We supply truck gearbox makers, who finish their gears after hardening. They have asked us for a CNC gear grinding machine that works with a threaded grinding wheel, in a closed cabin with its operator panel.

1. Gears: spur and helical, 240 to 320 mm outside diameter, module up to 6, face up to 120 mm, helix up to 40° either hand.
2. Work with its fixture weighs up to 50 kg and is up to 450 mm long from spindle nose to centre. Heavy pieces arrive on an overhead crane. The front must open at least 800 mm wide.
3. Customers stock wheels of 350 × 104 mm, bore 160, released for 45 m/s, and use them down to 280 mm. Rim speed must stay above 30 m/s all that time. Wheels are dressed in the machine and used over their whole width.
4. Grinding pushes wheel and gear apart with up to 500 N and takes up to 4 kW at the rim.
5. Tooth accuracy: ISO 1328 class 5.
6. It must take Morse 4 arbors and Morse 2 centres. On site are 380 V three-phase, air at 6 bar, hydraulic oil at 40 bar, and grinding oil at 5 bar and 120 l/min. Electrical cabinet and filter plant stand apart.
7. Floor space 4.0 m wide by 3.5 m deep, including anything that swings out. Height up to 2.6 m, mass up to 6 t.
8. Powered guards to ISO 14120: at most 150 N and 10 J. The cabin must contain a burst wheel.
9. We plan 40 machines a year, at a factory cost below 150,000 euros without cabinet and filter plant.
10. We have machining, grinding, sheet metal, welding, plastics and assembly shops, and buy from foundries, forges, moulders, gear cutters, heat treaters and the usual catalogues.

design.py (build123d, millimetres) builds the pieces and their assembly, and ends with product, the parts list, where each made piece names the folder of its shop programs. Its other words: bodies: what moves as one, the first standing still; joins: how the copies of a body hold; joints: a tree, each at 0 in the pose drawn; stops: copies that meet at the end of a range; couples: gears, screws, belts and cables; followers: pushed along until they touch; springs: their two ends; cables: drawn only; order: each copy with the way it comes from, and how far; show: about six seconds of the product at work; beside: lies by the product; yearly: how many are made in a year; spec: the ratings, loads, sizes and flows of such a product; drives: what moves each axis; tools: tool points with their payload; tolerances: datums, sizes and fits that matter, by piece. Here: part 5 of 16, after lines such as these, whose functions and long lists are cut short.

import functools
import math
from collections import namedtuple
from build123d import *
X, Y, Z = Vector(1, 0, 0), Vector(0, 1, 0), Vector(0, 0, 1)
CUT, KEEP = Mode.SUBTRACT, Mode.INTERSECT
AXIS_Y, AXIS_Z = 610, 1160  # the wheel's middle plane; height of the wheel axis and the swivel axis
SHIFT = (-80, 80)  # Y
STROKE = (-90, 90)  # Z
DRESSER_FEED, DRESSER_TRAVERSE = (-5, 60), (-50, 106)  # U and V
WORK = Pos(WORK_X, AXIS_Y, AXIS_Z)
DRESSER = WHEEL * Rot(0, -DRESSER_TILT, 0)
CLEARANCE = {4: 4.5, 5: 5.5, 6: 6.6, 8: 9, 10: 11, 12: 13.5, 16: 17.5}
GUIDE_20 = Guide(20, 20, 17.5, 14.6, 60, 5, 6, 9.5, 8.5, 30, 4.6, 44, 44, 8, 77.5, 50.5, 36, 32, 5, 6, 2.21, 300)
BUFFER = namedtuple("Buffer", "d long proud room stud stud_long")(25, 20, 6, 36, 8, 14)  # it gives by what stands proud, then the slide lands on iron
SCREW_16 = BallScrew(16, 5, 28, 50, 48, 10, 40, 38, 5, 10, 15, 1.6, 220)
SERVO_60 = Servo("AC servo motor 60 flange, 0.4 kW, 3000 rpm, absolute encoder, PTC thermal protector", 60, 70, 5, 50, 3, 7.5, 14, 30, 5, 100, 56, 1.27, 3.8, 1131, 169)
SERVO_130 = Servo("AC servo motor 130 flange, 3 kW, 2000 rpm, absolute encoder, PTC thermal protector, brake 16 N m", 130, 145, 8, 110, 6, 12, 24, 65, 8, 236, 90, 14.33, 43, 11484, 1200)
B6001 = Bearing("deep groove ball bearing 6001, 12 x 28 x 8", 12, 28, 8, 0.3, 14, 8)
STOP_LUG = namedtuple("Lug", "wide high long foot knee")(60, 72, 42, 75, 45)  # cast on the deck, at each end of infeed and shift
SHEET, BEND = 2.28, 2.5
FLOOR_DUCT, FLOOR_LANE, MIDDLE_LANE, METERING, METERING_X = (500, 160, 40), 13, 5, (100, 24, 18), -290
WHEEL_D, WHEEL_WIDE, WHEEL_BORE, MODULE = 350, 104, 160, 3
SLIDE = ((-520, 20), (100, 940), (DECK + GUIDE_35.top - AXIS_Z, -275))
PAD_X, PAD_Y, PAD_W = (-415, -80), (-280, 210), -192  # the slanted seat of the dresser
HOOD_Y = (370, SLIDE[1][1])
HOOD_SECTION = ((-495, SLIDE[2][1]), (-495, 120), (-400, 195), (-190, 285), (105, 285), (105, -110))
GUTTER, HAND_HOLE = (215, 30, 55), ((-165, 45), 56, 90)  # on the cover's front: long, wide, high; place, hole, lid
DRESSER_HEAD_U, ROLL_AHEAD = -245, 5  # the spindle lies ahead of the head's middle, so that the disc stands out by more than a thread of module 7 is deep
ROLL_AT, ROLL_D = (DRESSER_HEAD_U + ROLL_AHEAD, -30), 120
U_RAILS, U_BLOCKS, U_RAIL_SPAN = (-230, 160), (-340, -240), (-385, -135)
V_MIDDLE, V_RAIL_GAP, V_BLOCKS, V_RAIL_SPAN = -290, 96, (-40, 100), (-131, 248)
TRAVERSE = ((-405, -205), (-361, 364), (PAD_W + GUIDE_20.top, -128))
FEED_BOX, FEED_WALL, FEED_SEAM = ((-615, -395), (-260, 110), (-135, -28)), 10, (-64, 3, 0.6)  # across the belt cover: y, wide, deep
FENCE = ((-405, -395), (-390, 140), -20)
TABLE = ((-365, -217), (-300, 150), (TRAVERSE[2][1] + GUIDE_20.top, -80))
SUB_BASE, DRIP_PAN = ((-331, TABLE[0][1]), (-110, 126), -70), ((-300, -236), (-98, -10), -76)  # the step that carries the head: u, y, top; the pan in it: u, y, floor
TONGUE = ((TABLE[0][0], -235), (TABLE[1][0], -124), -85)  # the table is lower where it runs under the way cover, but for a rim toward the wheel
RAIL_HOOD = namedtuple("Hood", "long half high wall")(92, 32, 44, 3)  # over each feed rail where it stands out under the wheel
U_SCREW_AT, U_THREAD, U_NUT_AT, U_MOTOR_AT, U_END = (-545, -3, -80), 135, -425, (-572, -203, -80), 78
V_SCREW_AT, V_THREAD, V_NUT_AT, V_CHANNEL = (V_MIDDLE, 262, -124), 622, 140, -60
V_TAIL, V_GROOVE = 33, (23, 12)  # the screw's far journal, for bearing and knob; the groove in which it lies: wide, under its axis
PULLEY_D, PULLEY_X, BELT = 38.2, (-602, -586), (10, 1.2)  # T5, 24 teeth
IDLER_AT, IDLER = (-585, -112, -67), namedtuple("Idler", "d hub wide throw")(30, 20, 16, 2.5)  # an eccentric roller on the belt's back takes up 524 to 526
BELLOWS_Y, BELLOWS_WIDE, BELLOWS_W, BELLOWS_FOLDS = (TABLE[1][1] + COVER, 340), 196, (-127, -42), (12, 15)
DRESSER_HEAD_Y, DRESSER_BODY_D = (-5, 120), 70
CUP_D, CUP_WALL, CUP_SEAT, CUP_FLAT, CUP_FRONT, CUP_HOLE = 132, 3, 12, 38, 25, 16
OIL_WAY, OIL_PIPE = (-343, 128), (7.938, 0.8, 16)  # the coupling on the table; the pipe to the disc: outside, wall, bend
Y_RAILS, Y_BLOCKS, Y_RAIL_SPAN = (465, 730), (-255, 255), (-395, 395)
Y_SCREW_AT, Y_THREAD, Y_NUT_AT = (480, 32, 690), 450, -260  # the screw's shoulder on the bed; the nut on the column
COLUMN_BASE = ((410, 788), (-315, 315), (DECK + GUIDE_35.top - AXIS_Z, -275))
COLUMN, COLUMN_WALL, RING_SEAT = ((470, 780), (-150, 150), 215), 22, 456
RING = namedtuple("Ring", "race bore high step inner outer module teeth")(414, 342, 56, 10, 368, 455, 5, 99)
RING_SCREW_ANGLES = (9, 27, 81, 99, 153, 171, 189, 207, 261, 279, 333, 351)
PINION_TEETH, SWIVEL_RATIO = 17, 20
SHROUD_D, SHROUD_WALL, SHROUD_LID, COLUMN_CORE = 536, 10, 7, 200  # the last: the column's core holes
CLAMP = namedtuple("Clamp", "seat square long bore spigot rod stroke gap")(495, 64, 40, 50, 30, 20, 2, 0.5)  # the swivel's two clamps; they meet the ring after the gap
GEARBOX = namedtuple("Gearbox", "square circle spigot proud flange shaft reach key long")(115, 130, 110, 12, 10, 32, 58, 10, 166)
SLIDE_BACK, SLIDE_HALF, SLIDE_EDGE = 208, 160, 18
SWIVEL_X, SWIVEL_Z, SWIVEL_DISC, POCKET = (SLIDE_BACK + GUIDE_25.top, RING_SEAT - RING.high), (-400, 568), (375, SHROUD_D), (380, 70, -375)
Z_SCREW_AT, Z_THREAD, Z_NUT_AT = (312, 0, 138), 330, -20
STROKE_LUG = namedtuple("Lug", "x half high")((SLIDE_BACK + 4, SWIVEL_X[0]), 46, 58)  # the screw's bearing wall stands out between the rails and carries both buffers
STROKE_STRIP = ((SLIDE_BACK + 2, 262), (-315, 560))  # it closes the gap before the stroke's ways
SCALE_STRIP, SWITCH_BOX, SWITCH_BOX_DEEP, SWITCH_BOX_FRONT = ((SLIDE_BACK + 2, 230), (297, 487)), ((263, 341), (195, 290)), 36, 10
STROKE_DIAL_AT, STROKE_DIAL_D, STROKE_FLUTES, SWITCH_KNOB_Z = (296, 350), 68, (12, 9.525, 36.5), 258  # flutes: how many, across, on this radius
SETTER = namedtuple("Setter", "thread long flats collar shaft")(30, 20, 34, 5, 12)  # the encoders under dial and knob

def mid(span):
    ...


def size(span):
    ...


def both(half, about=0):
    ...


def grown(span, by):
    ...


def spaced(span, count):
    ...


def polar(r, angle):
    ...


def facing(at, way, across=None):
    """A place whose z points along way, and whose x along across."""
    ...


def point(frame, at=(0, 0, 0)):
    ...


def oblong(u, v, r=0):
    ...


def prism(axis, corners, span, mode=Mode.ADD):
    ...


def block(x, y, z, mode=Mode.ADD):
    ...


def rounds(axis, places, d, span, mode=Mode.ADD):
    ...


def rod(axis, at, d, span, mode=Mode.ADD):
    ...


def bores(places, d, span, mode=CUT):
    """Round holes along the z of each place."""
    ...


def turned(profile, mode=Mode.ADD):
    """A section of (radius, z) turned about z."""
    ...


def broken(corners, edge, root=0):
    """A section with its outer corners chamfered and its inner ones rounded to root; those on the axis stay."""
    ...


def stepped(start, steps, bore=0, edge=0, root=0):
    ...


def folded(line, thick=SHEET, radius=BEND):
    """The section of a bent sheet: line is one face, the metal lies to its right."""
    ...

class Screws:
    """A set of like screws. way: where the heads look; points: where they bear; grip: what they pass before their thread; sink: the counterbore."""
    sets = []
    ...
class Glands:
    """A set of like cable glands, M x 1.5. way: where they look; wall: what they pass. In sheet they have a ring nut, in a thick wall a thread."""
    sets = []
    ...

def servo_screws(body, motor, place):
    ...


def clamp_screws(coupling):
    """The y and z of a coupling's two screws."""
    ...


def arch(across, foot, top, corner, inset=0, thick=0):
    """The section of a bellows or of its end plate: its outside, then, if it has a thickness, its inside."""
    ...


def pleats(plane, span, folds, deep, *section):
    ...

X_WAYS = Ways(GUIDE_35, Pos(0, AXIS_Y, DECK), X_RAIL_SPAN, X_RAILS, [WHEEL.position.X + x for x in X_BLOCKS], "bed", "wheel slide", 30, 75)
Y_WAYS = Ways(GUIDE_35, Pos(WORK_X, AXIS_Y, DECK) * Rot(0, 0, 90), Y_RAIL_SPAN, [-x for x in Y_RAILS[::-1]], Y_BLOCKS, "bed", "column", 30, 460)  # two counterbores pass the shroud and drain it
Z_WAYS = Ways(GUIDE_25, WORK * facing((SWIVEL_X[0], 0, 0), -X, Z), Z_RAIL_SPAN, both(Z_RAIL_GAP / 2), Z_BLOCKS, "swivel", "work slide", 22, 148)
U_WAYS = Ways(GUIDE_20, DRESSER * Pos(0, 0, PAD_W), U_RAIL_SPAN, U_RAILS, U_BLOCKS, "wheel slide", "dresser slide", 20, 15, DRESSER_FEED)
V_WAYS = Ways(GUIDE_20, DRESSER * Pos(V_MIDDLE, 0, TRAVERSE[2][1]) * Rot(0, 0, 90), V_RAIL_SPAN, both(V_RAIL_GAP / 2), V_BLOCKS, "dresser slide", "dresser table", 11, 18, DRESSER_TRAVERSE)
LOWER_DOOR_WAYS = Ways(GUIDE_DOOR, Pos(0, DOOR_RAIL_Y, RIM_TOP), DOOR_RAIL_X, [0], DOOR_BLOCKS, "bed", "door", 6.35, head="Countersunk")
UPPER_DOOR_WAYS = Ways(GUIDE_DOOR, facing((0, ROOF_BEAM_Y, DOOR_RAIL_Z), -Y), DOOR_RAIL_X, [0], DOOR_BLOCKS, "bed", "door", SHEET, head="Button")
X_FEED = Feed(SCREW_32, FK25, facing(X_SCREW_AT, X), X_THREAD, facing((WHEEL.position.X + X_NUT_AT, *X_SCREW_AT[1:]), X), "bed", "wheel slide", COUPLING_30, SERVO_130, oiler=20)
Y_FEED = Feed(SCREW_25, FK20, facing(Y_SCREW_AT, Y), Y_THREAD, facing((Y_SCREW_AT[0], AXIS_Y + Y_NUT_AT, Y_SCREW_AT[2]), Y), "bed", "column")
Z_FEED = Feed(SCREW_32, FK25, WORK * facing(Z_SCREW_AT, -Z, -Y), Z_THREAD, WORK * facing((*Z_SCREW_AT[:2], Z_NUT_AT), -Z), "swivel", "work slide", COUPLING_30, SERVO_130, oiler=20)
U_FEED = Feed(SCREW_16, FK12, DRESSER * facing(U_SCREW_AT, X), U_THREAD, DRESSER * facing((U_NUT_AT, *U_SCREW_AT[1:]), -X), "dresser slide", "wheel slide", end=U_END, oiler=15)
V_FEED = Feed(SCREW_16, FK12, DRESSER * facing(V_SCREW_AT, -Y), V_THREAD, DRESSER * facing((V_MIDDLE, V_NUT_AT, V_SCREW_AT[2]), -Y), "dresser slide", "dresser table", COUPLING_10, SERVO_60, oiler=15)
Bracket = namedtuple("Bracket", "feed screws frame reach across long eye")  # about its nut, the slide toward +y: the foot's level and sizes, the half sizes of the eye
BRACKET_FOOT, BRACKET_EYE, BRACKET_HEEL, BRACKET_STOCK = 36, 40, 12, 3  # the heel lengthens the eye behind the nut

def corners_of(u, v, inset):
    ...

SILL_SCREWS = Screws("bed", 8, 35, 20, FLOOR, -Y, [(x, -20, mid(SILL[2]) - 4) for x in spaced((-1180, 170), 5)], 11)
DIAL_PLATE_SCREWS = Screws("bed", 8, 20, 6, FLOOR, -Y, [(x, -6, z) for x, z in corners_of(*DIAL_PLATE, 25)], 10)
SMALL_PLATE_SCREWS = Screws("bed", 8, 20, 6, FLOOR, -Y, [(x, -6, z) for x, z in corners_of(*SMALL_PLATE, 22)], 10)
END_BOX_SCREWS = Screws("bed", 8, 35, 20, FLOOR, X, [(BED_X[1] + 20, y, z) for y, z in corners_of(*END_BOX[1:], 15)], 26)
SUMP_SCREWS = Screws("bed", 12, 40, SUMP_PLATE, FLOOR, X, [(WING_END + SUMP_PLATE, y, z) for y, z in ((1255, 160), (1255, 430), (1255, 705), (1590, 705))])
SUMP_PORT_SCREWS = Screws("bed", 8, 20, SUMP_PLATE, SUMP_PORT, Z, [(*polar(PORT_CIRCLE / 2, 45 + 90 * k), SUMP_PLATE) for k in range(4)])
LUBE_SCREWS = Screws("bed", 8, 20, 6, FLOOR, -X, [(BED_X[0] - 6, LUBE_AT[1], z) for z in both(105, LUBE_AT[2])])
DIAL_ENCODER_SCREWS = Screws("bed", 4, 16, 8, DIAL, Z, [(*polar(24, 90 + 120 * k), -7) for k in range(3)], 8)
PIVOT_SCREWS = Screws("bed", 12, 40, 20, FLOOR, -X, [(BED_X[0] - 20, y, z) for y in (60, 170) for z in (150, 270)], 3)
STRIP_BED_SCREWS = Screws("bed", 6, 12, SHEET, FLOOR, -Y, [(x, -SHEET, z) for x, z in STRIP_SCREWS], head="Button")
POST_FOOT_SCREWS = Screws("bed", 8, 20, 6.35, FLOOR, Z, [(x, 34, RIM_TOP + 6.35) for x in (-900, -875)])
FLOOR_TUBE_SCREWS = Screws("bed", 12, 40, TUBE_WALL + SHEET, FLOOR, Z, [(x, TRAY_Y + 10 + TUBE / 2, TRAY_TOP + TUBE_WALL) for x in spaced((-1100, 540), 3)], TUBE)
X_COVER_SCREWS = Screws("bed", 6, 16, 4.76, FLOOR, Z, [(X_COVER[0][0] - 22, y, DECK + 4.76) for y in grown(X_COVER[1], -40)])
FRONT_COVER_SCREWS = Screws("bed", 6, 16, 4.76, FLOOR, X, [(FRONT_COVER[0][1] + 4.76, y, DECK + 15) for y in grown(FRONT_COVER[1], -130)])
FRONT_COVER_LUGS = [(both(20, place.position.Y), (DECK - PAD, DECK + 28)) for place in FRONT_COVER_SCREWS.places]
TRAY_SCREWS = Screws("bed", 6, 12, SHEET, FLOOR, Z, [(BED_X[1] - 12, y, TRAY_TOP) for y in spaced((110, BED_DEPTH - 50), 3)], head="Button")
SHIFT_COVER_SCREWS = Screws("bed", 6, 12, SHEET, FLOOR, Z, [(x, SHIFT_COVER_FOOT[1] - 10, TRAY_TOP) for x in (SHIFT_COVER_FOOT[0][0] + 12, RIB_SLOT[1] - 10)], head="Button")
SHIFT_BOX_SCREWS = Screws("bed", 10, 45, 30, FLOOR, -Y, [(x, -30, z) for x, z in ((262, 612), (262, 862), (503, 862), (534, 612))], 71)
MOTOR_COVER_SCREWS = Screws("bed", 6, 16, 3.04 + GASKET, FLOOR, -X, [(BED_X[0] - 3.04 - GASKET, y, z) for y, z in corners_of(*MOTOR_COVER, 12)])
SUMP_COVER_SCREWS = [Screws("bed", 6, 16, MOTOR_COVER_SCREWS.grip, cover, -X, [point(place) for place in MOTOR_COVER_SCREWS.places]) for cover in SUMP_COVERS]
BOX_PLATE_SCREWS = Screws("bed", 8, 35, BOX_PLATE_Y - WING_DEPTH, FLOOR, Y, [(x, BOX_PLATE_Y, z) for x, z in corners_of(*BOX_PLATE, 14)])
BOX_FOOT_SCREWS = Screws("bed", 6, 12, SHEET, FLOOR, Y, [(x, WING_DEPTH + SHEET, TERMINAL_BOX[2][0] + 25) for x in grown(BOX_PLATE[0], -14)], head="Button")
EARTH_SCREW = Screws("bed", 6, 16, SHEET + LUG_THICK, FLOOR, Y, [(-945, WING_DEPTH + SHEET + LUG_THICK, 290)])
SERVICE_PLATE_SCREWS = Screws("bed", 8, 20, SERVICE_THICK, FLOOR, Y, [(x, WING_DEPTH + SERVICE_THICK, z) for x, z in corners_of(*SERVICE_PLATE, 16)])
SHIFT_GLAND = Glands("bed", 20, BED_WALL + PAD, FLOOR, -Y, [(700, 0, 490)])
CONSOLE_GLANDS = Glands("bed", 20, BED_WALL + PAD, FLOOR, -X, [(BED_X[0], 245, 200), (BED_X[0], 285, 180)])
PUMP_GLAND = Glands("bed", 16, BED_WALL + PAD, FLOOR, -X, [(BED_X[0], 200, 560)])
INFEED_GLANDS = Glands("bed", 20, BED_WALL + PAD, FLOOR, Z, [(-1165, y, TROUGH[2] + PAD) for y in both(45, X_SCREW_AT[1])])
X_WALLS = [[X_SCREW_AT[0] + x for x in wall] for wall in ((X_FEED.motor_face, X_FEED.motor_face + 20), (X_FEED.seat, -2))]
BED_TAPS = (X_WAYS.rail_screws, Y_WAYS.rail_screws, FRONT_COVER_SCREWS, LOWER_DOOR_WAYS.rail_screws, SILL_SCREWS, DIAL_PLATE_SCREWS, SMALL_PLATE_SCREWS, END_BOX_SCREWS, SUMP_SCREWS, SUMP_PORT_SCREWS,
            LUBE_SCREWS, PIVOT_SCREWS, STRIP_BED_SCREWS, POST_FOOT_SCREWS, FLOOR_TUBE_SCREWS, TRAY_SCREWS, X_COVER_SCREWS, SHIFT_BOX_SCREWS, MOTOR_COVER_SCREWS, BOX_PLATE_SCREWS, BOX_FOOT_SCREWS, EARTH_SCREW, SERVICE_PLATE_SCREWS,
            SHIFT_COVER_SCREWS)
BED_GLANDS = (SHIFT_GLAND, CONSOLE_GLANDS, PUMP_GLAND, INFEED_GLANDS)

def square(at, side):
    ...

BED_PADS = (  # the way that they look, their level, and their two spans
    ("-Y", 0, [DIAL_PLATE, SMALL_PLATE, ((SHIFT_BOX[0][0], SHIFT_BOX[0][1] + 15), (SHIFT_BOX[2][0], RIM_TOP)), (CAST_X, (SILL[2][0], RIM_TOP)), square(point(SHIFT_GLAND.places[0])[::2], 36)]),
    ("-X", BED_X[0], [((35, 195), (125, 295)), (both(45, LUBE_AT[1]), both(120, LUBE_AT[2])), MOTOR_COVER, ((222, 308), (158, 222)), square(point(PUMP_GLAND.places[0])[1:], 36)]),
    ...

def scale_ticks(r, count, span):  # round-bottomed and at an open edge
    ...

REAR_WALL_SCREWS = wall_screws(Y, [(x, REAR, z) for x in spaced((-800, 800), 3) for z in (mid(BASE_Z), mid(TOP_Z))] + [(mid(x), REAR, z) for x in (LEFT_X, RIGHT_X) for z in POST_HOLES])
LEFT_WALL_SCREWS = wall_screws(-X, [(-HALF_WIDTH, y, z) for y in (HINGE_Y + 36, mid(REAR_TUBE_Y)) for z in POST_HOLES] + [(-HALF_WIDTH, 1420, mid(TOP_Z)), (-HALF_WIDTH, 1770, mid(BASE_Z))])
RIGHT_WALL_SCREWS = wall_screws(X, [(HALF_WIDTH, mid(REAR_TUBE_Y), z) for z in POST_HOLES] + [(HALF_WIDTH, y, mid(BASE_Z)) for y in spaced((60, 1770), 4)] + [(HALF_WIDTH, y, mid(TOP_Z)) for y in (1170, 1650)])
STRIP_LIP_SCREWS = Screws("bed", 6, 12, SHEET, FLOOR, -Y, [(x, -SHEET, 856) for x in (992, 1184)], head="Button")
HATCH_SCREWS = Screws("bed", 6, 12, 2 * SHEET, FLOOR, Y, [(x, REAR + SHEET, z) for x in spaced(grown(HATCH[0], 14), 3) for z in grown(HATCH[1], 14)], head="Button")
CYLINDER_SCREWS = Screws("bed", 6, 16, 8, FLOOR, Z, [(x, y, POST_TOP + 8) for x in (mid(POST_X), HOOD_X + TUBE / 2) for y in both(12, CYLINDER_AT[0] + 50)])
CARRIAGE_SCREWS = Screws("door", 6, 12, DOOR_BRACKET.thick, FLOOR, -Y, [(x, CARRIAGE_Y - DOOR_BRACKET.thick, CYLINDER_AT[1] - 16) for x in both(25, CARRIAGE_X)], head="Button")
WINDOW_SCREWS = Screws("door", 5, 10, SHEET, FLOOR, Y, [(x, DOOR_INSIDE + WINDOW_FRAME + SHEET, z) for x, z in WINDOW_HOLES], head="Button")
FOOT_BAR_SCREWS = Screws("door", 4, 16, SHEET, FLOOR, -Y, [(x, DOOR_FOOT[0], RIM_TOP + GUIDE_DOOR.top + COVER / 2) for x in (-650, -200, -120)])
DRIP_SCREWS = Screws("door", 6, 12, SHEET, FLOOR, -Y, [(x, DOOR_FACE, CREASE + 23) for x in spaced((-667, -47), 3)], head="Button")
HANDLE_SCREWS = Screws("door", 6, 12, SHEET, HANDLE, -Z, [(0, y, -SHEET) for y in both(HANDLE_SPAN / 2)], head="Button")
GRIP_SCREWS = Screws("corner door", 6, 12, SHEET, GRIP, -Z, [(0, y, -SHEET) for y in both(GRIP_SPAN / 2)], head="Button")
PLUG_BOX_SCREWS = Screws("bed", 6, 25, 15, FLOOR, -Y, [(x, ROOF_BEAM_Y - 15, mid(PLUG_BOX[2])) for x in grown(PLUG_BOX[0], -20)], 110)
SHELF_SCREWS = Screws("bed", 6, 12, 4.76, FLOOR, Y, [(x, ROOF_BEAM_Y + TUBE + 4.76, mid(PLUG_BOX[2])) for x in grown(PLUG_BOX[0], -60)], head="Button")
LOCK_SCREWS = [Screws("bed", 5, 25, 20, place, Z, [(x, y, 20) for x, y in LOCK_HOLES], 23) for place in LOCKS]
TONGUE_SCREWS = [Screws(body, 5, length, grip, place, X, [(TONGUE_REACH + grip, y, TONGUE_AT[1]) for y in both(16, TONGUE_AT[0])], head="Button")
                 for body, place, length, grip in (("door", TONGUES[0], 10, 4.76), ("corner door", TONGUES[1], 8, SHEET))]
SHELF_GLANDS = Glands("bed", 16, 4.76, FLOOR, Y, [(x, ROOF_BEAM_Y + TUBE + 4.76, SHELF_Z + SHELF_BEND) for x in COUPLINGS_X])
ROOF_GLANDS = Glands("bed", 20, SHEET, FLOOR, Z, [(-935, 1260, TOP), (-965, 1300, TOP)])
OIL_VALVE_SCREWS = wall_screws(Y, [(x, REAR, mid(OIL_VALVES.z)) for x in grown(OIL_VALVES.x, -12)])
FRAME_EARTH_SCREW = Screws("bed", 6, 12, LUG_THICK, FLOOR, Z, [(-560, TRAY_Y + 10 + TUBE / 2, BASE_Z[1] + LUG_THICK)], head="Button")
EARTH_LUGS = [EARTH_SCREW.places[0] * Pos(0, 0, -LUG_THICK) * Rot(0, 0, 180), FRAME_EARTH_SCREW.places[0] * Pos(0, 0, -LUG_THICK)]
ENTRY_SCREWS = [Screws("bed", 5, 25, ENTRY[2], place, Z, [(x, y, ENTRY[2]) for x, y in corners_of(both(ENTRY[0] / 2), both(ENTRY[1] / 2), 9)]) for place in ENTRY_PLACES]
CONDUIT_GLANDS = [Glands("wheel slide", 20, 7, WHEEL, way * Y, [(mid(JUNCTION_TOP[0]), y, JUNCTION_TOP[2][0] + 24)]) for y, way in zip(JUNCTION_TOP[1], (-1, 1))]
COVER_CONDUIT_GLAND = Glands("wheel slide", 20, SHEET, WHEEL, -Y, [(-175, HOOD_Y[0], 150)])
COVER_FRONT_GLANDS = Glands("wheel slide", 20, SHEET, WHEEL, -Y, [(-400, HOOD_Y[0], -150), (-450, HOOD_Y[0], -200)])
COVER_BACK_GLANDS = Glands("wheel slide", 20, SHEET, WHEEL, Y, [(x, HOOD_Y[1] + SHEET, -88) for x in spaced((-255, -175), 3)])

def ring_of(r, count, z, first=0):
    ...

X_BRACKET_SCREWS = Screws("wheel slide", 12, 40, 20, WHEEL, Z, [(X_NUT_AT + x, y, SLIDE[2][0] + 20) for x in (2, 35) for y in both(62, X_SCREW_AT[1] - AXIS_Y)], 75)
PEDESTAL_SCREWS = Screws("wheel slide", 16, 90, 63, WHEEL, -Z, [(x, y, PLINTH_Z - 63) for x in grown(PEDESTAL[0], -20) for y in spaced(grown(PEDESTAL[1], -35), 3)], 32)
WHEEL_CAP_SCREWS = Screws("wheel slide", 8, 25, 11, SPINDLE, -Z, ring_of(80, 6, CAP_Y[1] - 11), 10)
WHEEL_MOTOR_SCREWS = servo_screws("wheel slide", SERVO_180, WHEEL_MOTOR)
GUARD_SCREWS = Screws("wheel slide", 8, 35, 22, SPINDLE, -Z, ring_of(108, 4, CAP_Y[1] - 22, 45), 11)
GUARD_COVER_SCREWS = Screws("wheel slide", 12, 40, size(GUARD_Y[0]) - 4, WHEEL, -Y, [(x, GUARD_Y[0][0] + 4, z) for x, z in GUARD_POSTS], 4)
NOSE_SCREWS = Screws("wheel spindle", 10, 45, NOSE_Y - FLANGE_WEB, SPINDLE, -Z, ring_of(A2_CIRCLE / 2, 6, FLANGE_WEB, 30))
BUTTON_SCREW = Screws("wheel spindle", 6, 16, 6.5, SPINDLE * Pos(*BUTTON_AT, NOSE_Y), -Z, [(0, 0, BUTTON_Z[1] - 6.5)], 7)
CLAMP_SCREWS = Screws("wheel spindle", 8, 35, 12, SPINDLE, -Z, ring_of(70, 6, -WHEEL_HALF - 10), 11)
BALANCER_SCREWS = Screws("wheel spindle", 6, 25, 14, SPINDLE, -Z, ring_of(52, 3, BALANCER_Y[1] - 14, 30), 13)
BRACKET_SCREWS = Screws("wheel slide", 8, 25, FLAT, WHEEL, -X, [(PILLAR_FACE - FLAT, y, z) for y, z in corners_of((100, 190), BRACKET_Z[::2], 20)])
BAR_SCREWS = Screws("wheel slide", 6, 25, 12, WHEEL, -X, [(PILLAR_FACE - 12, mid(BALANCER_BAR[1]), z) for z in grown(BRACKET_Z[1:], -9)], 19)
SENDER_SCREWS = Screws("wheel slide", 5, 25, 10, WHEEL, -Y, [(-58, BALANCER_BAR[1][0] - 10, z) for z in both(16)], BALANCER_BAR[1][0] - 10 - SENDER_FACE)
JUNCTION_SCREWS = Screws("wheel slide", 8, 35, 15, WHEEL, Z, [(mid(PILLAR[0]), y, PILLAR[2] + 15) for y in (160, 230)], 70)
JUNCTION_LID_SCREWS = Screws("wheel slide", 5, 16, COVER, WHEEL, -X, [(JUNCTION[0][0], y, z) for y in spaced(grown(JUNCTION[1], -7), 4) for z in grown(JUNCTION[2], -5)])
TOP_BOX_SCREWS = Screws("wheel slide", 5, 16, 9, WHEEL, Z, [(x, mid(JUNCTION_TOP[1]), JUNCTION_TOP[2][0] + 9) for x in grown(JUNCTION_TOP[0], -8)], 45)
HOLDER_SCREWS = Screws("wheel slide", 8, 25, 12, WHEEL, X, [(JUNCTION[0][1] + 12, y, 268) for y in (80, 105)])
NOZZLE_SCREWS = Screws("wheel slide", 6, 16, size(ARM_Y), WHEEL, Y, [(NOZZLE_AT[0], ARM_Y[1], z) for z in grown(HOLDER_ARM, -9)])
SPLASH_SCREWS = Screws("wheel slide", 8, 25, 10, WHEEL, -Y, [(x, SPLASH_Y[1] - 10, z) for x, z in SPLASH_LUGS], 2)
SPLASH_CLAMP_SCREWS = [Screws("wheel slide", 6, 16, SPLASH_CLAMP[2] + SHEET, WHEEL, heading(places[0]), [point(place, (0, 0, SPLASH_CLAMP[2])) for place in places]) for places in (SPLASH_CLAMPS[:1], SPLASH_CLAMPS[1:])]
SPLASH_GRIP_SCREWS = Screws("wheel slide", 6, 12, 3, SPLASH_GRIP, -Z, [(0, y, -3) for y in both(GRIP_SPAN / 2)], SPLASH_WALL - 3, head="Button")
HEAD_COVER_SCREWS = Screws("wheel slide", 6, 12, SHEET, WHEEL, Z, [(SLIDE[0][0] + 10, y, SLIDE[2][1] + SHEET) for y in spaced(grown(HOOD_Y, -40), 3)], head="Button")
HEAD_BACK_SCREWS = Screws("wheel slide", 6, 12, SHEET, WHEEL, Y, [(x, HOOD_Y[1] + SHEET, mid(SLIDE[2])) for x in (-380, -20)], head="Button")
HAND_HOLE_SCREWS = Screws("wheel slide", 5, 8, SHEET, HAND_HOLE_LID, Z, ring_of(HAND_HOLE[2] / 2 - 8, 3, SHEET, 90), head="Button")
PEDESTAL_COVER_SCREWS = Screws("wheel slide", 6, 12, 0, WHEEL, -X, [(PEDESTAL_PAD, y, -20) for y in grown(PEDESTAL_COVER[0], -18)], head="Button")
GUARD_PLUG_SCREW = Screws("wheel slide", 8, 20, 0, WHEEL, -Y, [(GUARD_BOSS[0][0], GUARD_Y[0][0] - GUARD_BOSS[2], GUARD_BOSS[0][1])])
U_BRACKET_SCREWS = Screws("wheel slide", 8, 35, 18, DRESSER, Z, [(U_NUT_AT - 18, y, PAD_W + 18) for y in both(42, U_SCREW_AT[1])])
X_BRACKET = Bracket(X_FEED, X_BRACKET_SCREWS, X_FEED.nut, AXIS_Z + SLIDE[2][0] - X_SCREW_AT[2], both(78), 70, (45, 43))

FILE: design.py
def make_hand_hole_lid():
    with BuildPart() as lid:
        stepped(0, [(HAND_HOLE[2], SHEET)])
        HAND_HOLE_SCREWS.clear()
    return lid.part


def make_gutter():  # it leads the oil from the cover's roof past the dresser's motor
    long, wide, high = GUTTER
    with BuildPart() as gutter:
        prism("X", folded([(0, -high), (-wide, -high), (-wide, 0)]), (0, long))
    return gutter.part


def make_head_cover_back():
    low = SLIDE[2][0] + 8
    with BuildPart() as back:
        prism("Y", [(HOOD_SECTION[0][0], low), *HOOD_SECTION[1:], (SLIDE[0][1], -195), (SLIDE[0][1], low)], (HOOD_Y[1], HOOD_Y[1] + SHEET))
        prism("Y", oblong(both(METERING[0] / 2 + 4, METERING_X), (low - 10, mid(SLIDE[2]) + METERING[1] / 2 + 3), 3), grown(HOOD_Y, 5), CUT)
        HEAD_BACK_SCREWS.clear()
        COVER_BACK_GLANDS.seat()
    return back.part


# ================================================================ dresser
ROLL = DRESSER * facing((ROLL_AT[0], 0, 0), Y)
U_MOTOR = DRESSER * facing(U_MOTOR_AT, -X, -Y)
U_HANDWHEEL = DRESSER * facing((FEED_BOX[0][0], *U_SCREW_AT[1:]), -X)
U_CAP = DRESSER * facing((FEED_BOX[0][0], *U_MOTOR_AT[1:]), -X)
U_PLUG = DRESSER * facing((FEED_BOX[0][1], *U_SCREW_AT[1:]), -X)
V_KNOB = DRESSER * facing((V_MIDDLE, TRAVERSE[1][0] - 12, V_SCREW_AT[2]), -Y)
KNOB_SET_SCREW = V_KNOB * facing((0, -B6001.bore / 2 - 10, 10), -Y)  # from below
V_BEARING, IDLER_PLACE = V_KNOB * Pos(0, 0, -12), DRESSER * facing(IDLER_AT, -X)
PULLEYS = [DRESSER * facing((PULLEY_X[0], *at[1:]), X) for at in (U_SCREW_AT, U_MOTOR_AT)]
FEED_INSIDE, END_BLOCK = FEED_BOX[0][0] + FEED_WALL, ((FEED_BOX[0][0], -505), (FEED_BOX[1][0] - 50, FEED_BOX[1][0]))
WAY_COVER_Y, WAY_COVER_TOP = (TRAVERSE[1][0], -190), TABLE[2][1] + 4
BELLOWS = (both(BELLOWS_WIDE / 2, V_MIDDLE), *BELLOWS_W, 26)
DRESSER_GLAND, DRESSER_COUPLING = Glands("dresser table", 16, 13, DRESSER, -X, [(DRESSER_HEAD_U - 42, 90, 60)]), DRESSER * Pos(*OIL_WAY, TABLE[2][1])
TABLE_PLUG, OIL_PIPE_FOOT = DRESSER * facing((OIL_WAY[0], TABLE[1][1], mid(TABLE[2])), Y), (OIL_WAY[0], ROLL_AT[1], TABLE[2][1] - 6)
V_WALL, FEED_RIM = (V_SCREW_AT[1] + 2, V_SCREW_AT[1] - V_FEED.seat), (FEED_BOX[2][1] - 14, FEED_BOX[2][1])
DRESSER_SET_SCREWS = [DRESSER * facing((ROLL_AT[0] - DRESSER_BODY_D / 2 - 10, y, 0), -X) for y in grown(DRESSER_HEAD_Y, -30)]
FEED_BOX_GLAND = Glands("dresser slide", 20, 14, DRESSER, Y, [(-530, FEED_BOX[1][1], -104)])

U_MOTOR_SCREWS = servo_screws("dresser slide", SERVO_60, U_MOTOR)

IDLER_SCREW = Screws("dresser slide", 5, 25, 14, IDLER_PLACE, Z, [(IDLER.throw, 0, 14)], 6)
FEED_LID_SCREWS = Screws("dresser slide", 5, 12, 4.76, DRESSER, Z, [(u, y, FEED_BOX[2][1] + 4.76) for u, y in (
    *((u, y) for u in (-588, -500, -415) for y in grown(FEED_BOX[1], -7)), (-595, -75), (-415, -75))], head="Countersunk")
BELT_COVER_SCREWS = Screws("dresser slide", 5, 16, 4, DRESSER, -X, [(FEED_INSIDE - 4, y, w) for y in (FEED_BOX[1][0] + 7, -112, FEED_BOX[1][1] - 7) for w in grown(FEED_BOX[2], -7)], 7)
U_CAP_SCREWS = Screws("dresser slide", 5, 16, 4, U_CAP, -Z, [(x, 0, -4) for x in both(34)], 7)
END_BLOCK_SCREWS = Screws("dresser slide", 6, 25, 11, DRESSER, -Y, [(u, END_BLOCK[1][1] - 11, -100) for u in (-592, -520)], 40)
END_PLATE_SCREWS = Screws("dresser slide", 6, 16, 5, DRESSER, -Y, [(u, TRAVERSE[1][0] - 5, mid(TRAVERSE[2])) for half in (30, 72) for u in both(half, V_MIDDLE)], 8)
WAY_COVER_SCREWS = Screws("dresser slide", 5, 10, SHEET, DRESSER, Z, [(-385, y, TRAVERSE[2][1] + SHEET) for y in (-340, -275)], head="Button")
V_BRACKET_SCREWS = Screws("dresser table", 5, 16, 9, DRESSER, Z, [(u, V_NUT_AT - 8, TABLE[2][0] + 9) for u in both(17, V_MIDDLE)], 10)
BELLOWS_PLATE_SCREWS = Screws("dresser table", 5, 16, size((TABLE[1][1], BELLOWS_Y[0])), DRESSER, Y, [(u, BELLOWS_Y[0], mid(TABLE[2])) for u in both(30, V_MIDDLE)])
RAIL_HOODS = [DRESSER * Pos(TRAVERSE[0][1], y, PAD_W) for y in U_RAILS]
RAIL_HOOD_SCREWS = Screws("dresser slide", 5, 16, 8, DRESSER, X, [(TRAVERSE[0][1] + 8, y, PAD_W + RAIL_HOOD.high + 8) for y in U_RAILS])
DRESSER_HEAD_SCREWS = Screws("dresser table", 8, 35, 22, DRESSER, Z, [(-312, y, SUB_BASE[2] + 22) for y in (20, 62)])
TERMINAL_LID_SCREWS = Screws("dresser table", 4, 16, 3, DRESSER, Z, [(u, y, 78) for u, y in corners_of(both(42, DRESSER_HEAD_U), (8, 118), 7)], 6)
CUP_SCREWS = [Screws("dresser table", 5, 10, 3, ROLL * Rot(0, 0, a), X, [(CUP_D / 2, 0, DRESSER_HEAD_Y[0] - CUP_SEAT / 2)], head="Button") for a in (180, 250)]
CUP_SEAT_SCREWS = Screws("dresser table", 5, 16, 6, ROLL, -Z, [(*polar(50, a), DRESSER_HEAD_Y[0] - 6) for a in (135, 225)], 6)
ROLL_SCREW = Screws("dresser spindle", 8, 20, 6, ROLL, -Z, [(0, 0, ROLL_AT[1] - 16)])


def dresser_slide_casting():
    (u, y, w), (box_u, box_y, box_w) = TRAVERSE, FEED_BOX
    with BuildPart(mode=Mode.PRIVATE) as slide:
        block(u, y, w)
        prism("X", [(FENCE[1][0], FENCE[2], 3), (FENCE[1][0], -72, 3), (box_y[0], -72, 8), (box_y[0], w[1]), (FENCE[1][1], w[1]), (FENCE[1][1], FENCE[2], 3)], FENCE[0])
        block((FEED_INSIDE, box_u[1]), box_y, box_w)
        block((FEED_INSIDE, box_u[1] - FEED_WALL), grown(box_y, -14), (box_w[0] + 12, box_w[1]), CUT)
        block((FEED_INSIDE, -585), (-120, -65), FEED_RIM)
        block((FEED_INSIDE, -585), (-120, -104), (box_w[1] - 16, box_w[1]))
        block((-425, box_u[1]), both(10, -75), FEED_RIM)
        block([U_SCREW_AT[0] + x for x in (U_FEED.seat, -2)], (-120, box_y[1]), (box_w[0], box_w[1] - 4))  # wall of the screw's bearing
        block((U_MOTOR_AT[0] - 10, U_MOTOR_AT[0]), (box_y[0], -104), box_w)  # wall of the motor
        block((-585, U_SCREW_AT[0] - 2), (-120, -104), box_w)
        prism("Z", oblong((U_NUT_AT - 32 - DRESSER_FEED[1], U_NUT_AT + 8), both(32, U_SCREW_AT[1]), 1), (box_w[0], box_w[0] + 12), CUT)
        block(both(26, V_MIDDLE), (V_CHANNEL, BELLOWS_Y[1]), (-150, w[1]), CUT)
        prism("Y", oblong(both(V_GROOVE[0] / 2, V_MIDDLE), (V_SCREW_AT[2] - V_GROOVE[1], 0), 4), (y[0], V_CHANNEL), CUT)
        block(both(30, V_MIDDLE), V_WALL, (-150, TABLE[2][0] - 2))
        prism("Y", arch(BELLOWS[0], w[1], *BELLOWS[2:]), (BELLOWS_Y[1], y[1]))
    return slide.part


def make_dresser_slide():
    with BuildPart() as slide:
        add(dresser_slide_casting())
        bores([DRESSER.inverse() * U_PLUG], 52, (0, FEED_WALL))
        bores([DRESSER.inverse() * U_MOTOR], SERVO_60.spigot, (0, 10))
        for feed in (U_FEED, V_FEED):
            feed.seats(DRESSER)
        U_WAYS.block_screws.clear(DRESSER)
        FEED_BOX_GLAND.seat()
        for held in (V_WAYS.rail_screws, V_WAYS.stop_screws, U_MOTOR_SCREWS, FEED_LID_SCREWS, BELT_COVER_SCREWS, END_BLOCK_SCREWS, END_PLATE_SCREWS, WAY_COVER_SCREWS, RAIL_HOOD_SCREWS, IDLER_SCREW):
            held.tap(DRESSER)
    return slide.part


def make_dresser_feed_bracket():
    y, w = U_SCREW_AT[1:]
    with BuildPart() as bracket:
        prism("X", [(y - 55, PAD_W), (y + 55, PAD_W), (y + 55, PAD_W + 18), (y + 30, PAD_W + 18, 5), (y + 30, w + 28, 10), (y - 30, w + 28, 10), (y - 30, PAD_W + 18, 5), (y - 55, PAD_W + 18)], (U_NUT_AT - 30, U_NUT_AT))
        U_FEED.nut_seat(DRESSER)
        U_BRACKET_SCREWS.clear()
    return bracket.part


def make_feed_box_plug():
    with BuildPart() as plug:
        stepped(0, [(52.06, 6)], edge=0.5)
    return plug.part


def make_feed_box_lid():
    u, y, w = FEED_BOX
    with BuildPart() as lid:
        block((u[0], FENCE[0][0]), y, (w[1], w[1] + 4.76))
        FEED_LID_SCREWS.clear()
    return lid.part


def make_belt_cover():
    with BuildPart() as cover:
        block((FEED_BOX[0][0], FEED_INSIDE), *FEED_BOX[1:])
        bores([DRESSER.inverse() * U_HANDWHEEL], SCREW_16.end + 0.4, (-FEED_WALL, 0))
        block(both(FEED_SEAM[2], FEED_BOX[0][0]), both(FEED_SEAM[1] / 2, FEED_SEAM[0]), FEED_BOX[2], CUT)
        BELT_COVER_SCREWS.clear()
        U_CAP_SCREWS.clear(DRESSER)
    return cover.part


def make_feed_box_cap():
    with BuildPart() as cap:
        turned(broken([(25, 0), (52.5, 0), (52.5, 48, 5), (0, 48), (0, 42), (25, 42)], 0.5))
        U_CAP_SCREWS.tap()
    return cap.part


def make_feed_box_end():
    u, y = END_BLOCK
    with BuildPart() as end:
        prism("Y", oblong(u, FEED_BOX[2], 3), y)
        prism("Y", oblong(grown(u, -8), (-86, FEED_BOX[2][1] - 8), 8.5), (y[0] + 8, y[1]), CUT)
        END_BLOCK_SCREWS.clear()
    return end.part


def make_dresser_scale_ring():
    with BuildPart() as ring:
        stepped(2, [(92, 24), (30, 52)], edge=0.5)
        rod("Z", (0, 0), SCREW_16.end + 0.02, (2, 50), CUT)
        bores([facing((0, 0, 10), X)], 6, (4, 18))
        bores([facing((0, 0, 10), X)], 8, (18, 50))
        scale_ticks(46, 50, (2, 8))
    return ring.part


def make_dresser_handwheel():
    with BuildPart() as wheel:
        turned([(15.5, 24), (50, 24), (57.5, 30, 5), (57.5, 58, 8), (42, 58, 4), (38, 42), (14.97, 42), (14.97, 24.5)])
        rounds("Z", [polar(28, 90 * k) for k in range(4)], 14, (24, 43), CUT)
    return wheel.part


@functools.cache
def make_pulley(bore):  # T5, 24 teeth, with a clamp bush
    wide = size(PULLEY_X)
    with BuildPart() as pulley:
        stepped(0, [(PULLEY_D + 4, 2), (PULLEY_D - 0.8, wide - 2), (PULLEY_D + 4, wide)], bore)
        with Locations((0, 0, wide / 2)):
            with PolarLocations(PULLEY_D / 2 - 0.4, 24):
                Box(2.5, 2.4, wide - 4, mode=CUT)
    return pulley.part


def belt_line(out):
    """The belt's way round the two pulleys and under the idler, so far out from its inside."""
    r, back, idler = PULLEY_D / 2 - 0.4 + out, IDLER.d / 2 + BELT[1] - out, Vector(IDLER_AT[1:])
    sides = []
    for centre, way in ((Vector(U_SCREW_AT[1:]), 1), (Vector(U_MOTOR_AT[1:]), -1)):
        toward = idler - centre
        normal = toward.normalized().rotate(Axis.Z, -way * math.degrees(math.acos((r + back) / toward.length)))
        sides.append((centre - r * Y, centre + way * r * X, centre + r * normal, idler - back * normal))
    with BuildSketch(mode=Mode.PRIVATE) as shape:
        with BuildLine():
            for side in sides:
                ThreePointArc(*side[:3])
                Line(*side[2:])
            Line(sides[0][0], sides[1][0])
            ThreePointArc(sides[0][3], idler - back * Y, sides[1][3])
        make_face()
    return shape.face()


def make_dresser_belt():
    with BuildPart() as belt:
        for out, mode in ((BELT[1], Mode.ADD), (0, CUT)):
            prism("X", belt_line(out), both(BELT[0] / 2, mid(PULLEY_X)), mode)
    return belt.part


def make_idler_hub():  # it is turned by its hexagon until the belt is taut, and clamped by its screw
    with BuildPart() as hub:
        stepped(0, [(IDLER.hub, IDLER.wide + 0.5)])
        prism("Z", [polar(19 / math.sqrt(3), 60 * k) for k in range(6)], (IDLER.wide + 0.5, IDLER.wide + 3))
        IDLER_SCREW.clear()
    return hub.part


def make_idler_roller():
    with BuildPart() as roller:
        stepped(2, [(IDLER.d, IDLER.wide)], IDLER.hub + 0.1, 0.5)
    return roller.part


def make_dresser_table():
    plug = DRESSER.inverse() * TABLE_PLUG
    with BuildPart() as table:
        block(*TABLE)
        prism("Z", oblong(*((low - 10, high) for low, high in TONGUE[:2]), 8.5), (TONGUE[2], TABLE[2][1]), CUT)
        prism("Z", oblong(*SUB_BASE[:2], 3), (TABLE[2][1], SUB_BASE[2]))
        prism("Z", oblong(*DRIP_PAN[:2], 7), (DRIP_PAN[2], SUB_BASE[2]), CUT)
        bores([DRESSER.inverse() * DRESSER_COUPLING], 12, (-11, 0))
        bores([plug], 6, (-14, 0))
        bores([plug], 5, (ROLL_AT[1] - TABLE[1][1] - 3, 0))  # oil for the disc
        rod("Z", OIL_PIPE_FOOT[:2], 8, (mid(TABLE[2]), TABLE[2][1]), CUT)
        for held in (V_WAYS.block_screws, V_BRACKET_SCREWS):
            held.clear(DRESSER)
        for held in (DRESSER_HEAD_SCREWS, BELLOWS_PLATE_SCREWS):
            held.tap()
    return table.part


def make_oil_pipe():  # it ends before a hole in the cup
    (u, y, w), (d, wall, bend) = OIL_PIPE_FOOT, OIL_PIPE
    with BuildPart() as pipe:
        with BuildLine():
            FilletPolyline((u, y, w), (u, y, 0), (ROLL_AT[0] - CUP_D / 2 - 1, y, 0), radius=bend)
        with BuildSketch(Plane.XY.offset(w)):
            with Locations((u, y)):
                Circle(d / 2)
                Circle(d / 2 - wall, mode=CUT)
        sweep()
    return pipe.part


def make_traverse_nut_bracket():
    with BuildPart() as bracket:
        block(both(24, V_MIDDLE), (V_NUT_AT - 30, V_NUT_AT), (V_SCREW_AT[2] - 22, TABLE[2][0]))
        V_FEED.nut_seat(DRESSER)
        V_BRACKET_SCREWS.tap()
    return bracket.part


def make_bellows_plate():
    with BuildPart() as plate:
        prism("Y", arch(*BELLOWS), (TABLE[1][1], BELLOWS_Y[0]))
        block(both(75, V_MIDDLE), (TABLE[1][1], BELLOWS_Y[0]), (TRAVERSE[2][1], TABLE[2][0]), CUT)
        BELLOWS_PLATE_SCREWS.clear()
    return plate.part


def make_bellows():
    with BuildPart() as bellows:
        pleats(Plane.XZ, [-y for y in BELLOWS_Y], *BELLOWS_FOLDS, *BELLOWS)
    return bellows.part


def make_way_cover():
    (_, right), _, (_, seat) = TRAVERSE
    with BuildPart() as cover:
        prism("Y", folded([(-393, seat + SHEET), (-374, seat + SHEET), (-374, WAY_COVER_TOP), (right, WAY_COVER_TOP), (right, seat)]), WAY_COVER_Y)
        WAY_COVER_SCREWS.clear()
    return cover.part


@functools.cache
def make_rail_hood():  # about the foot of the slide's side; two tongues under the slide keep it level
    long, half, high, wall = RAIL_HOOD
    with BuildPart() as hood:
        prism("Y", [(-8, 1), (long, 1), (long, GUIDE_20.top, 4), (0, high), (0, GUIDE_20.top - 0.3), (-8, GUIDE_20.top - 0.3)], both(half))
        prism("Y", [(-8, 1), (long - wall, 1), (long - wall, GUIDE_20.top - wall, 2), (0, high - wall - 0.5), (-8, high - wall - 0.5)], both(half - wall), CUT)
        prism("X", [(-12, high - wall), (12, high - wall), (12, high + 17, 8), (-12, high + 17, 8)], (0, RAIL_HOOD_SCREWS.grip))
        bores(RAIL_HOOD_SCREWS.seen_from(RAIL_HOODS[0])[:1], RAIL_HOOD_SCREWS.hole, (-RAIL_HOOD_SCREWS.grip, 0))
    return hood.part


def make_traverse_end_plate():
    u, y, w = TRAVERSE
    with BuildPart() as plate:
        prism("Y", [(-380, w[0], 4), (u[1], w[0], 4), (u[1], WAY_COVER_TOP, 4), (-380, WAY_COVER_TOP, 16)], (y[0] - 12, y[0]))
        bores([DRESSER.inverse() * V_BEARING], B6001.outside, (0, B6001.wide))
        bores([DRESSER.inverse() * V_KNOB], 22, (-12, 0))
        END_PLATE_SCREWS.clear()
    return plate.part


def make_traverse_knob():
    with BuildPart() as knob:
        stepped(1.5, [(26, 5), (40, 20)], B6001.bore + 0.02, 0.5)
        bores([V_KNOB.inverse() * KNOB_SET_SCREW], 6, (-11, 5))
        scale_ticks(20, 20, (14, 20))
    return knob.part


def make_dresser_head():
    u, y, foot = DRESSER_HEAD_U, DRESSER_HEAD_Y, SUB_BASE[2]
    with BuildPart() as head:
        prism("Y", [(u - 82, foot), (u + 30, foot), (u + 30, -55, 8.5), (u + 45, -40), (u + 45, 45), (u - 45, 45), (u - 45, foot + 22, 8.5), (u - 82, foot + 22)], y)
        prism("Z", oblong(both(42, u), (8, 118), 6), (45, 75))
        prism("Z", oblong(both(30, u), (20, 106), 7), (45, 75), CUT)
        rod("Y", (ROLL_AT[0], 0), DRESSER_BODY_D + 0.03, y, CUT)
        rod("Z", (ROLL_AT[0], 90), 16, (0, 45), CUT)
        DRESSER_GLAND.seat()
        bores([DRESSER.inverse() * place for place in DRESSER_SET_SCREWS], 6, (-11, ROLL_AHEAD + 1))
        DRESSER_HEAD_SCREWS.clear()
        for held in (TERMINAL_LID_SCREWS, CUP_SEAT_SCREWS):
            held.tap(DRESSER)
    return head.part


def make_cup_seat():
    span = (DRESSER_HEAD_Y[0] - CUP_SEAT, DRESSER_HEAD_Y[0])
    with BuildPart() as seat:
        stepped(span[0], [(CUP_D - 2 * CUP_WALL, span[1])], DRESSER_BODY_D + 0.2, 0.5)
        block((CUP_FLAT, CUP_D), both(CUP_D), span, CUT)
        CUP_SEAT_SCREWS.clear()
        for held in CUP_SCREWS:
            held.tap(ROLL)
    return seat.part


def make_terminal_lid():
    with BuildPart() as lid:
        prism("Z", oblong(both(42, DRESSER_HEAD_U), (8, 118), 6), (75, 83))
        fillet(lid.edges().group_by(Axis.Z)[-1], 2)
        TERMINAL_LID_SCREWS.clear()
    return lid.part


def make_dresser_spindle_case():
    with BuildPart() as case:
        stepped(DRESSER_HEAD_Y[0] - 10, [(DRESSER_BODY_D, DRESSER_HEAD_Y[1])])
        rod("Z", (0, 0), 30.1, (DRESSER_HEAD_Y[0] - 10, DRESSER_HEAD_Y[1] - 20), CUT)
    return case.part


def make_dresser_spindle_shaft():  # arbor 22
    with BuildPart() as shaft:
        stepped(ROLL_AT[1] - 9, [(22, ROLL_AT[1] + 10), (30, DRESSER_HEAD_Y[1] - 22)])
        ROLL_SCREW.tap()
    return shaft.part


def make_dressing_roll():  # its flanks, 20 degrees, are set with diamond
    r, y, deep = ROLL_D / 2, ROLL_AT[1], 3 * MODULE
    half = 0.6 + deep * math.tan(math.radians(20))
    with BuildPart() as roll:
        turned([(11.01, y - 10), (35, y - 10), (r - deep, y - half), (r, y - 0.6), (r, y + 0.6), (r - deep, y + half), (35, y + 10), (11.01, y + 10)])
    return roll.part


def make_roll_washer():
    with BuildPart() as washer:
        stepped(ROLL_AT[1] - 16, [(36, ROLL_AT[1] - 10)], CLEARANCE[8], 0.5)
    return washer.part


def make_roll_cup():
    front, back, r, inside = ROLL_AT[1] - CUP_FRONT, DRESSER_HEAD_Y[0], CUP_D / 2, CUP_D / 2 - CUP_WALL + 0.05
    with BuildPart() as cup:
        turned([(CUP_HOLE / 2, front), (r, front, 5), (r, back), (inside, back), (inside, front + CUP_WALL, 2), (CUP_HOLE / 2, front + CUP_WALL)])
        block((CUP_FLAT, CUP_D), both(CUP_D), (front, back), CUT)
        rod("X", (0, ROLL_AT[1]), 10, (-r, 2 - inside), CUT)  # the oil enters here
        for held in CUP_SCREWS:
            held.clear(ROLL)
    return cup.part


# ================================================================ column and swivel
RING_AT = WORK * facing((RING_SEAT, 0, 0), -X, Z)
PINION_Z, GEARBOX_X = RING.module * (RING.teeth + PINION_TEETH) / 2, COLUMN[0][0]
GEARBOX_AT = WORK * facing((GEARBOX_X, 0, PINION_Z), -X, Z)
SWIVEL_MOTOR = WORK * facing((GEARBOX_X + GEARBOX.long, 0, PINION_Z), -X, -Y)
PINION_SPAN = (GEARBOX.proud + 1, GEARBOX_X - RING_SEAT + RING.step + 1, GEARBOX.reach)  # its hub, then its teeth
SWIVEL_PINION_SCREW = GEARBOX_AT * facing((GEARBOX.shaft / 2 + 10, 0, mid(PINION_SPAN[:2])), X)

SETTERS = [WORK * facing(at, -Y) for at in ((STROKE_DIAL_AT[0], -SLIDE_HALF + 1, STROKE_DIAL_AT[1]), (mid(SWITCH_BOX[0]), -SLIDE_HALF - SWITCH_BOX_DEEP, SWITCH_KNOB_Z))]
STROKE_DIAL, SWITCH_KNOB = [place * Pos(0, 0, SETTER.collar) for place in SETTERS]  # the dial sets the stroke's middle, the knob its length: 0.5 mm a click
STROKE_SET_SCREWS = [place * V_KNOB.inverse() * KNOB_SET_SCREW for place in (STROKE_DIAL, SWITCH_KNOB)]

Y_BRACKET_SCREWS = Screws("column", 10, 45, 30, WORK, Z, [(x, y, COLUMN_BASE[2][0] + 30) for x in (545, 582) for y in both(50, Y_NUT_AT + BRACKET_EYE / 2)], 20)
GEARBOX_SCREWS = Screws("column", 8, 25, GEARBOX.flange, GEARBOX_AT, -Z, ring_of(GEARBOX.circle / 2, 4, -GEARBOX.flange, 45))  # from behind, through the plain holes of a square flange 115
SWIVEL_MOTOR_SCREWS = servo_screws("column", SERVO_130, SWIVEL_MOTOR)
INNER_RING_SCREWS = Screws("column", 12, 60, 40, RING_AT, Z, ring_of(RING.inner / 2, 12, 40, 15), 7)
OUTER_RING_SCREWS = Screws("swivel", 12, 40, 20, WORK, -X, [(SWIVEL_X[1] - 20, *polar(RING.outer / 2, a)) for a in RING_SCREW_ANGLES], 6)
SWIVEL_LID_SCREWS = Screws("swivel", 6, 12, SHEET, WORK, Z, [(x, y, SWIVEL_Z[1] + SHEET) for x in grown(SWIVEL_X, -20) for y in both(86)], head="Button")
SCALE_Y, STRIP_HOLES = (-SLIDE_HALF - SHEET - 3.04, -SLIDE_HALF - SHEET), spaced(grown(STROKE_STRIP[1], -35), 3)
SCALE_SCREWS = Screws("swivel", 5, 8, size(SCALE_Y), WORK, -Y, [(mid(SCALE_STRIP[0]), SCALE_Y[0], z) for z in grown(SCALE_STRIP[1], -8)], head="Button")
STROKE_STRIP_SCREWS = [Screws("swivel", 5, 10, SHEET, WORK, side * Y, [(STROKE_STRIP[0][1] - 8, side * (SLIDE_HALF + SHEET), z) for z in STRIP_HOLES], head="Button") for side in (-1, 1)]
APRON_Y, APRON_TOP = (COLUMN_BASE[1][1] - 18, COLUMN_BASE[1][1] + size(SHIFT) + STOP_LUG.foot + 5), COLUMN_BASE[2][1] + SHEET
APRON_SCREWS = Screws("column", 6, 12, SHEET, WORK, Z, [(x, APRON_Y[0] + 9, APRON_TOP) for x in spaced(Y_RAILS, 3)], head="Button")
SWIVEL_CLAMPS = [WORK * facing((CLAMP.seat, y, 0), -X, Z) for y in both(RING.outer / 2)]
CLAMP_PORTS = [facing((CLAMP.square / 2 * way.X, CLAMP.square / 2 * way.Y, -CLAMP.long / 2), way) for way in (X, Y)]
SWIVEL_CLAMP_SCREWS = [Screws("column", 6, 25, 12, place, -Z, [(x, y, -12) for x, y in corners_of(*square((0, 0), CLAMP.square), 8)], CLAMP.long - 12) for place in SWIVEL_CLAMPS]
SWITCH_BOX_SCREWS = Screws("swivel", 6, 25, 11, WORK, -Y, [(x, -SLIDE_HALF - 11, mid(SWITCH_BOX[1])) for x in grown(SWITCH_BOX[0], -10)], 30)
Y_BRACKET = Bracket(Y_FEED, Y_BRACKET_SCREWS, Y_FEED.nut * Rot(0, 0, 180), AXIS_Z + COLUMN_BASE[2][0] - Y_SCREW_AT[2], (-60, 14), 130, (35, 35))
COLUMN_EYES, SWIVEL_EYES = [Pos(mid(COLUMN[0]), y, COLUMN[2]) for y in both(110)], [Pos(mid(SWIVEL_X), y, SWIVEL_Z[1]) for y in both(122)]
Z_WALLS = [sorted(Z_SCREW_AT[2] - z for z in wall) for wall in ((Z_FEED.seat, Z_FEED.seat + STROKE_LUG.high), (Z_FEED.motor_face, Z_FEED.motor_face + 20))]
STROKE_KEYS = [facing((x, -SLIDE_HALF, z), -Y) for x, _, z in (point(WORK.inverse() * Z_FEED.coupling_at, (0, *at)) for at in clamp_screws(Z_FEED.coupling))]
STROKE_KEY_D = 16  # under the box, a key hole leads to each clamp screw of the coupling
STROKE_BUFFERS = [facing((mid(STROKE_LUG.x), 0, z), way) for z, way in zip(grown(Z_WALLS[0], BUFFER.proud)[::-1], (Z, -Z))]  # their tips, for the lower and the upper end
CATCH_Z = Z_WALLS[0][1] + BUFFER.proud - STROKE[0]  # the underside of the slide's lug
Z_FOOT = both(Z_WALLS[0][0] - BUFFER.proud - STROKE[1] - Z_NUT_AT + BRACKET_EYE / 2)  # the nut bracket's foot ends the upward stroke
CLAMP_WALL = CLAMP.seat - GEARBOX_X + SHROUD_WALL


def gear_shroud():
    """It is cast with the column, and keeps grit out of the swivel's teeth: a wall shuts it before the pinion, and the swivel's disc before the ring."""
    front, back = SWIVEL_X[1] + 3, GEARBOX_X
    with BuildPart(mode=Mode.PRIVATE) as shroud:
        for inset, lid, mode in ((0, 0, Mode.ADD), (SHROUD_WALL, SHROUD_LID, CUT)):
            rod("X", (0, 0), SHROUD_D - 2 * inset, (front, back - inset), mode)
            prism("X", oblong(both(80 - inset), (0, PINION_Z + 75 - inset), 25 - inset), (front + lid, back - inset), mode)
        rod("X", (0, 0), RING.bore, (front, back), CUT)
    return shroud.part
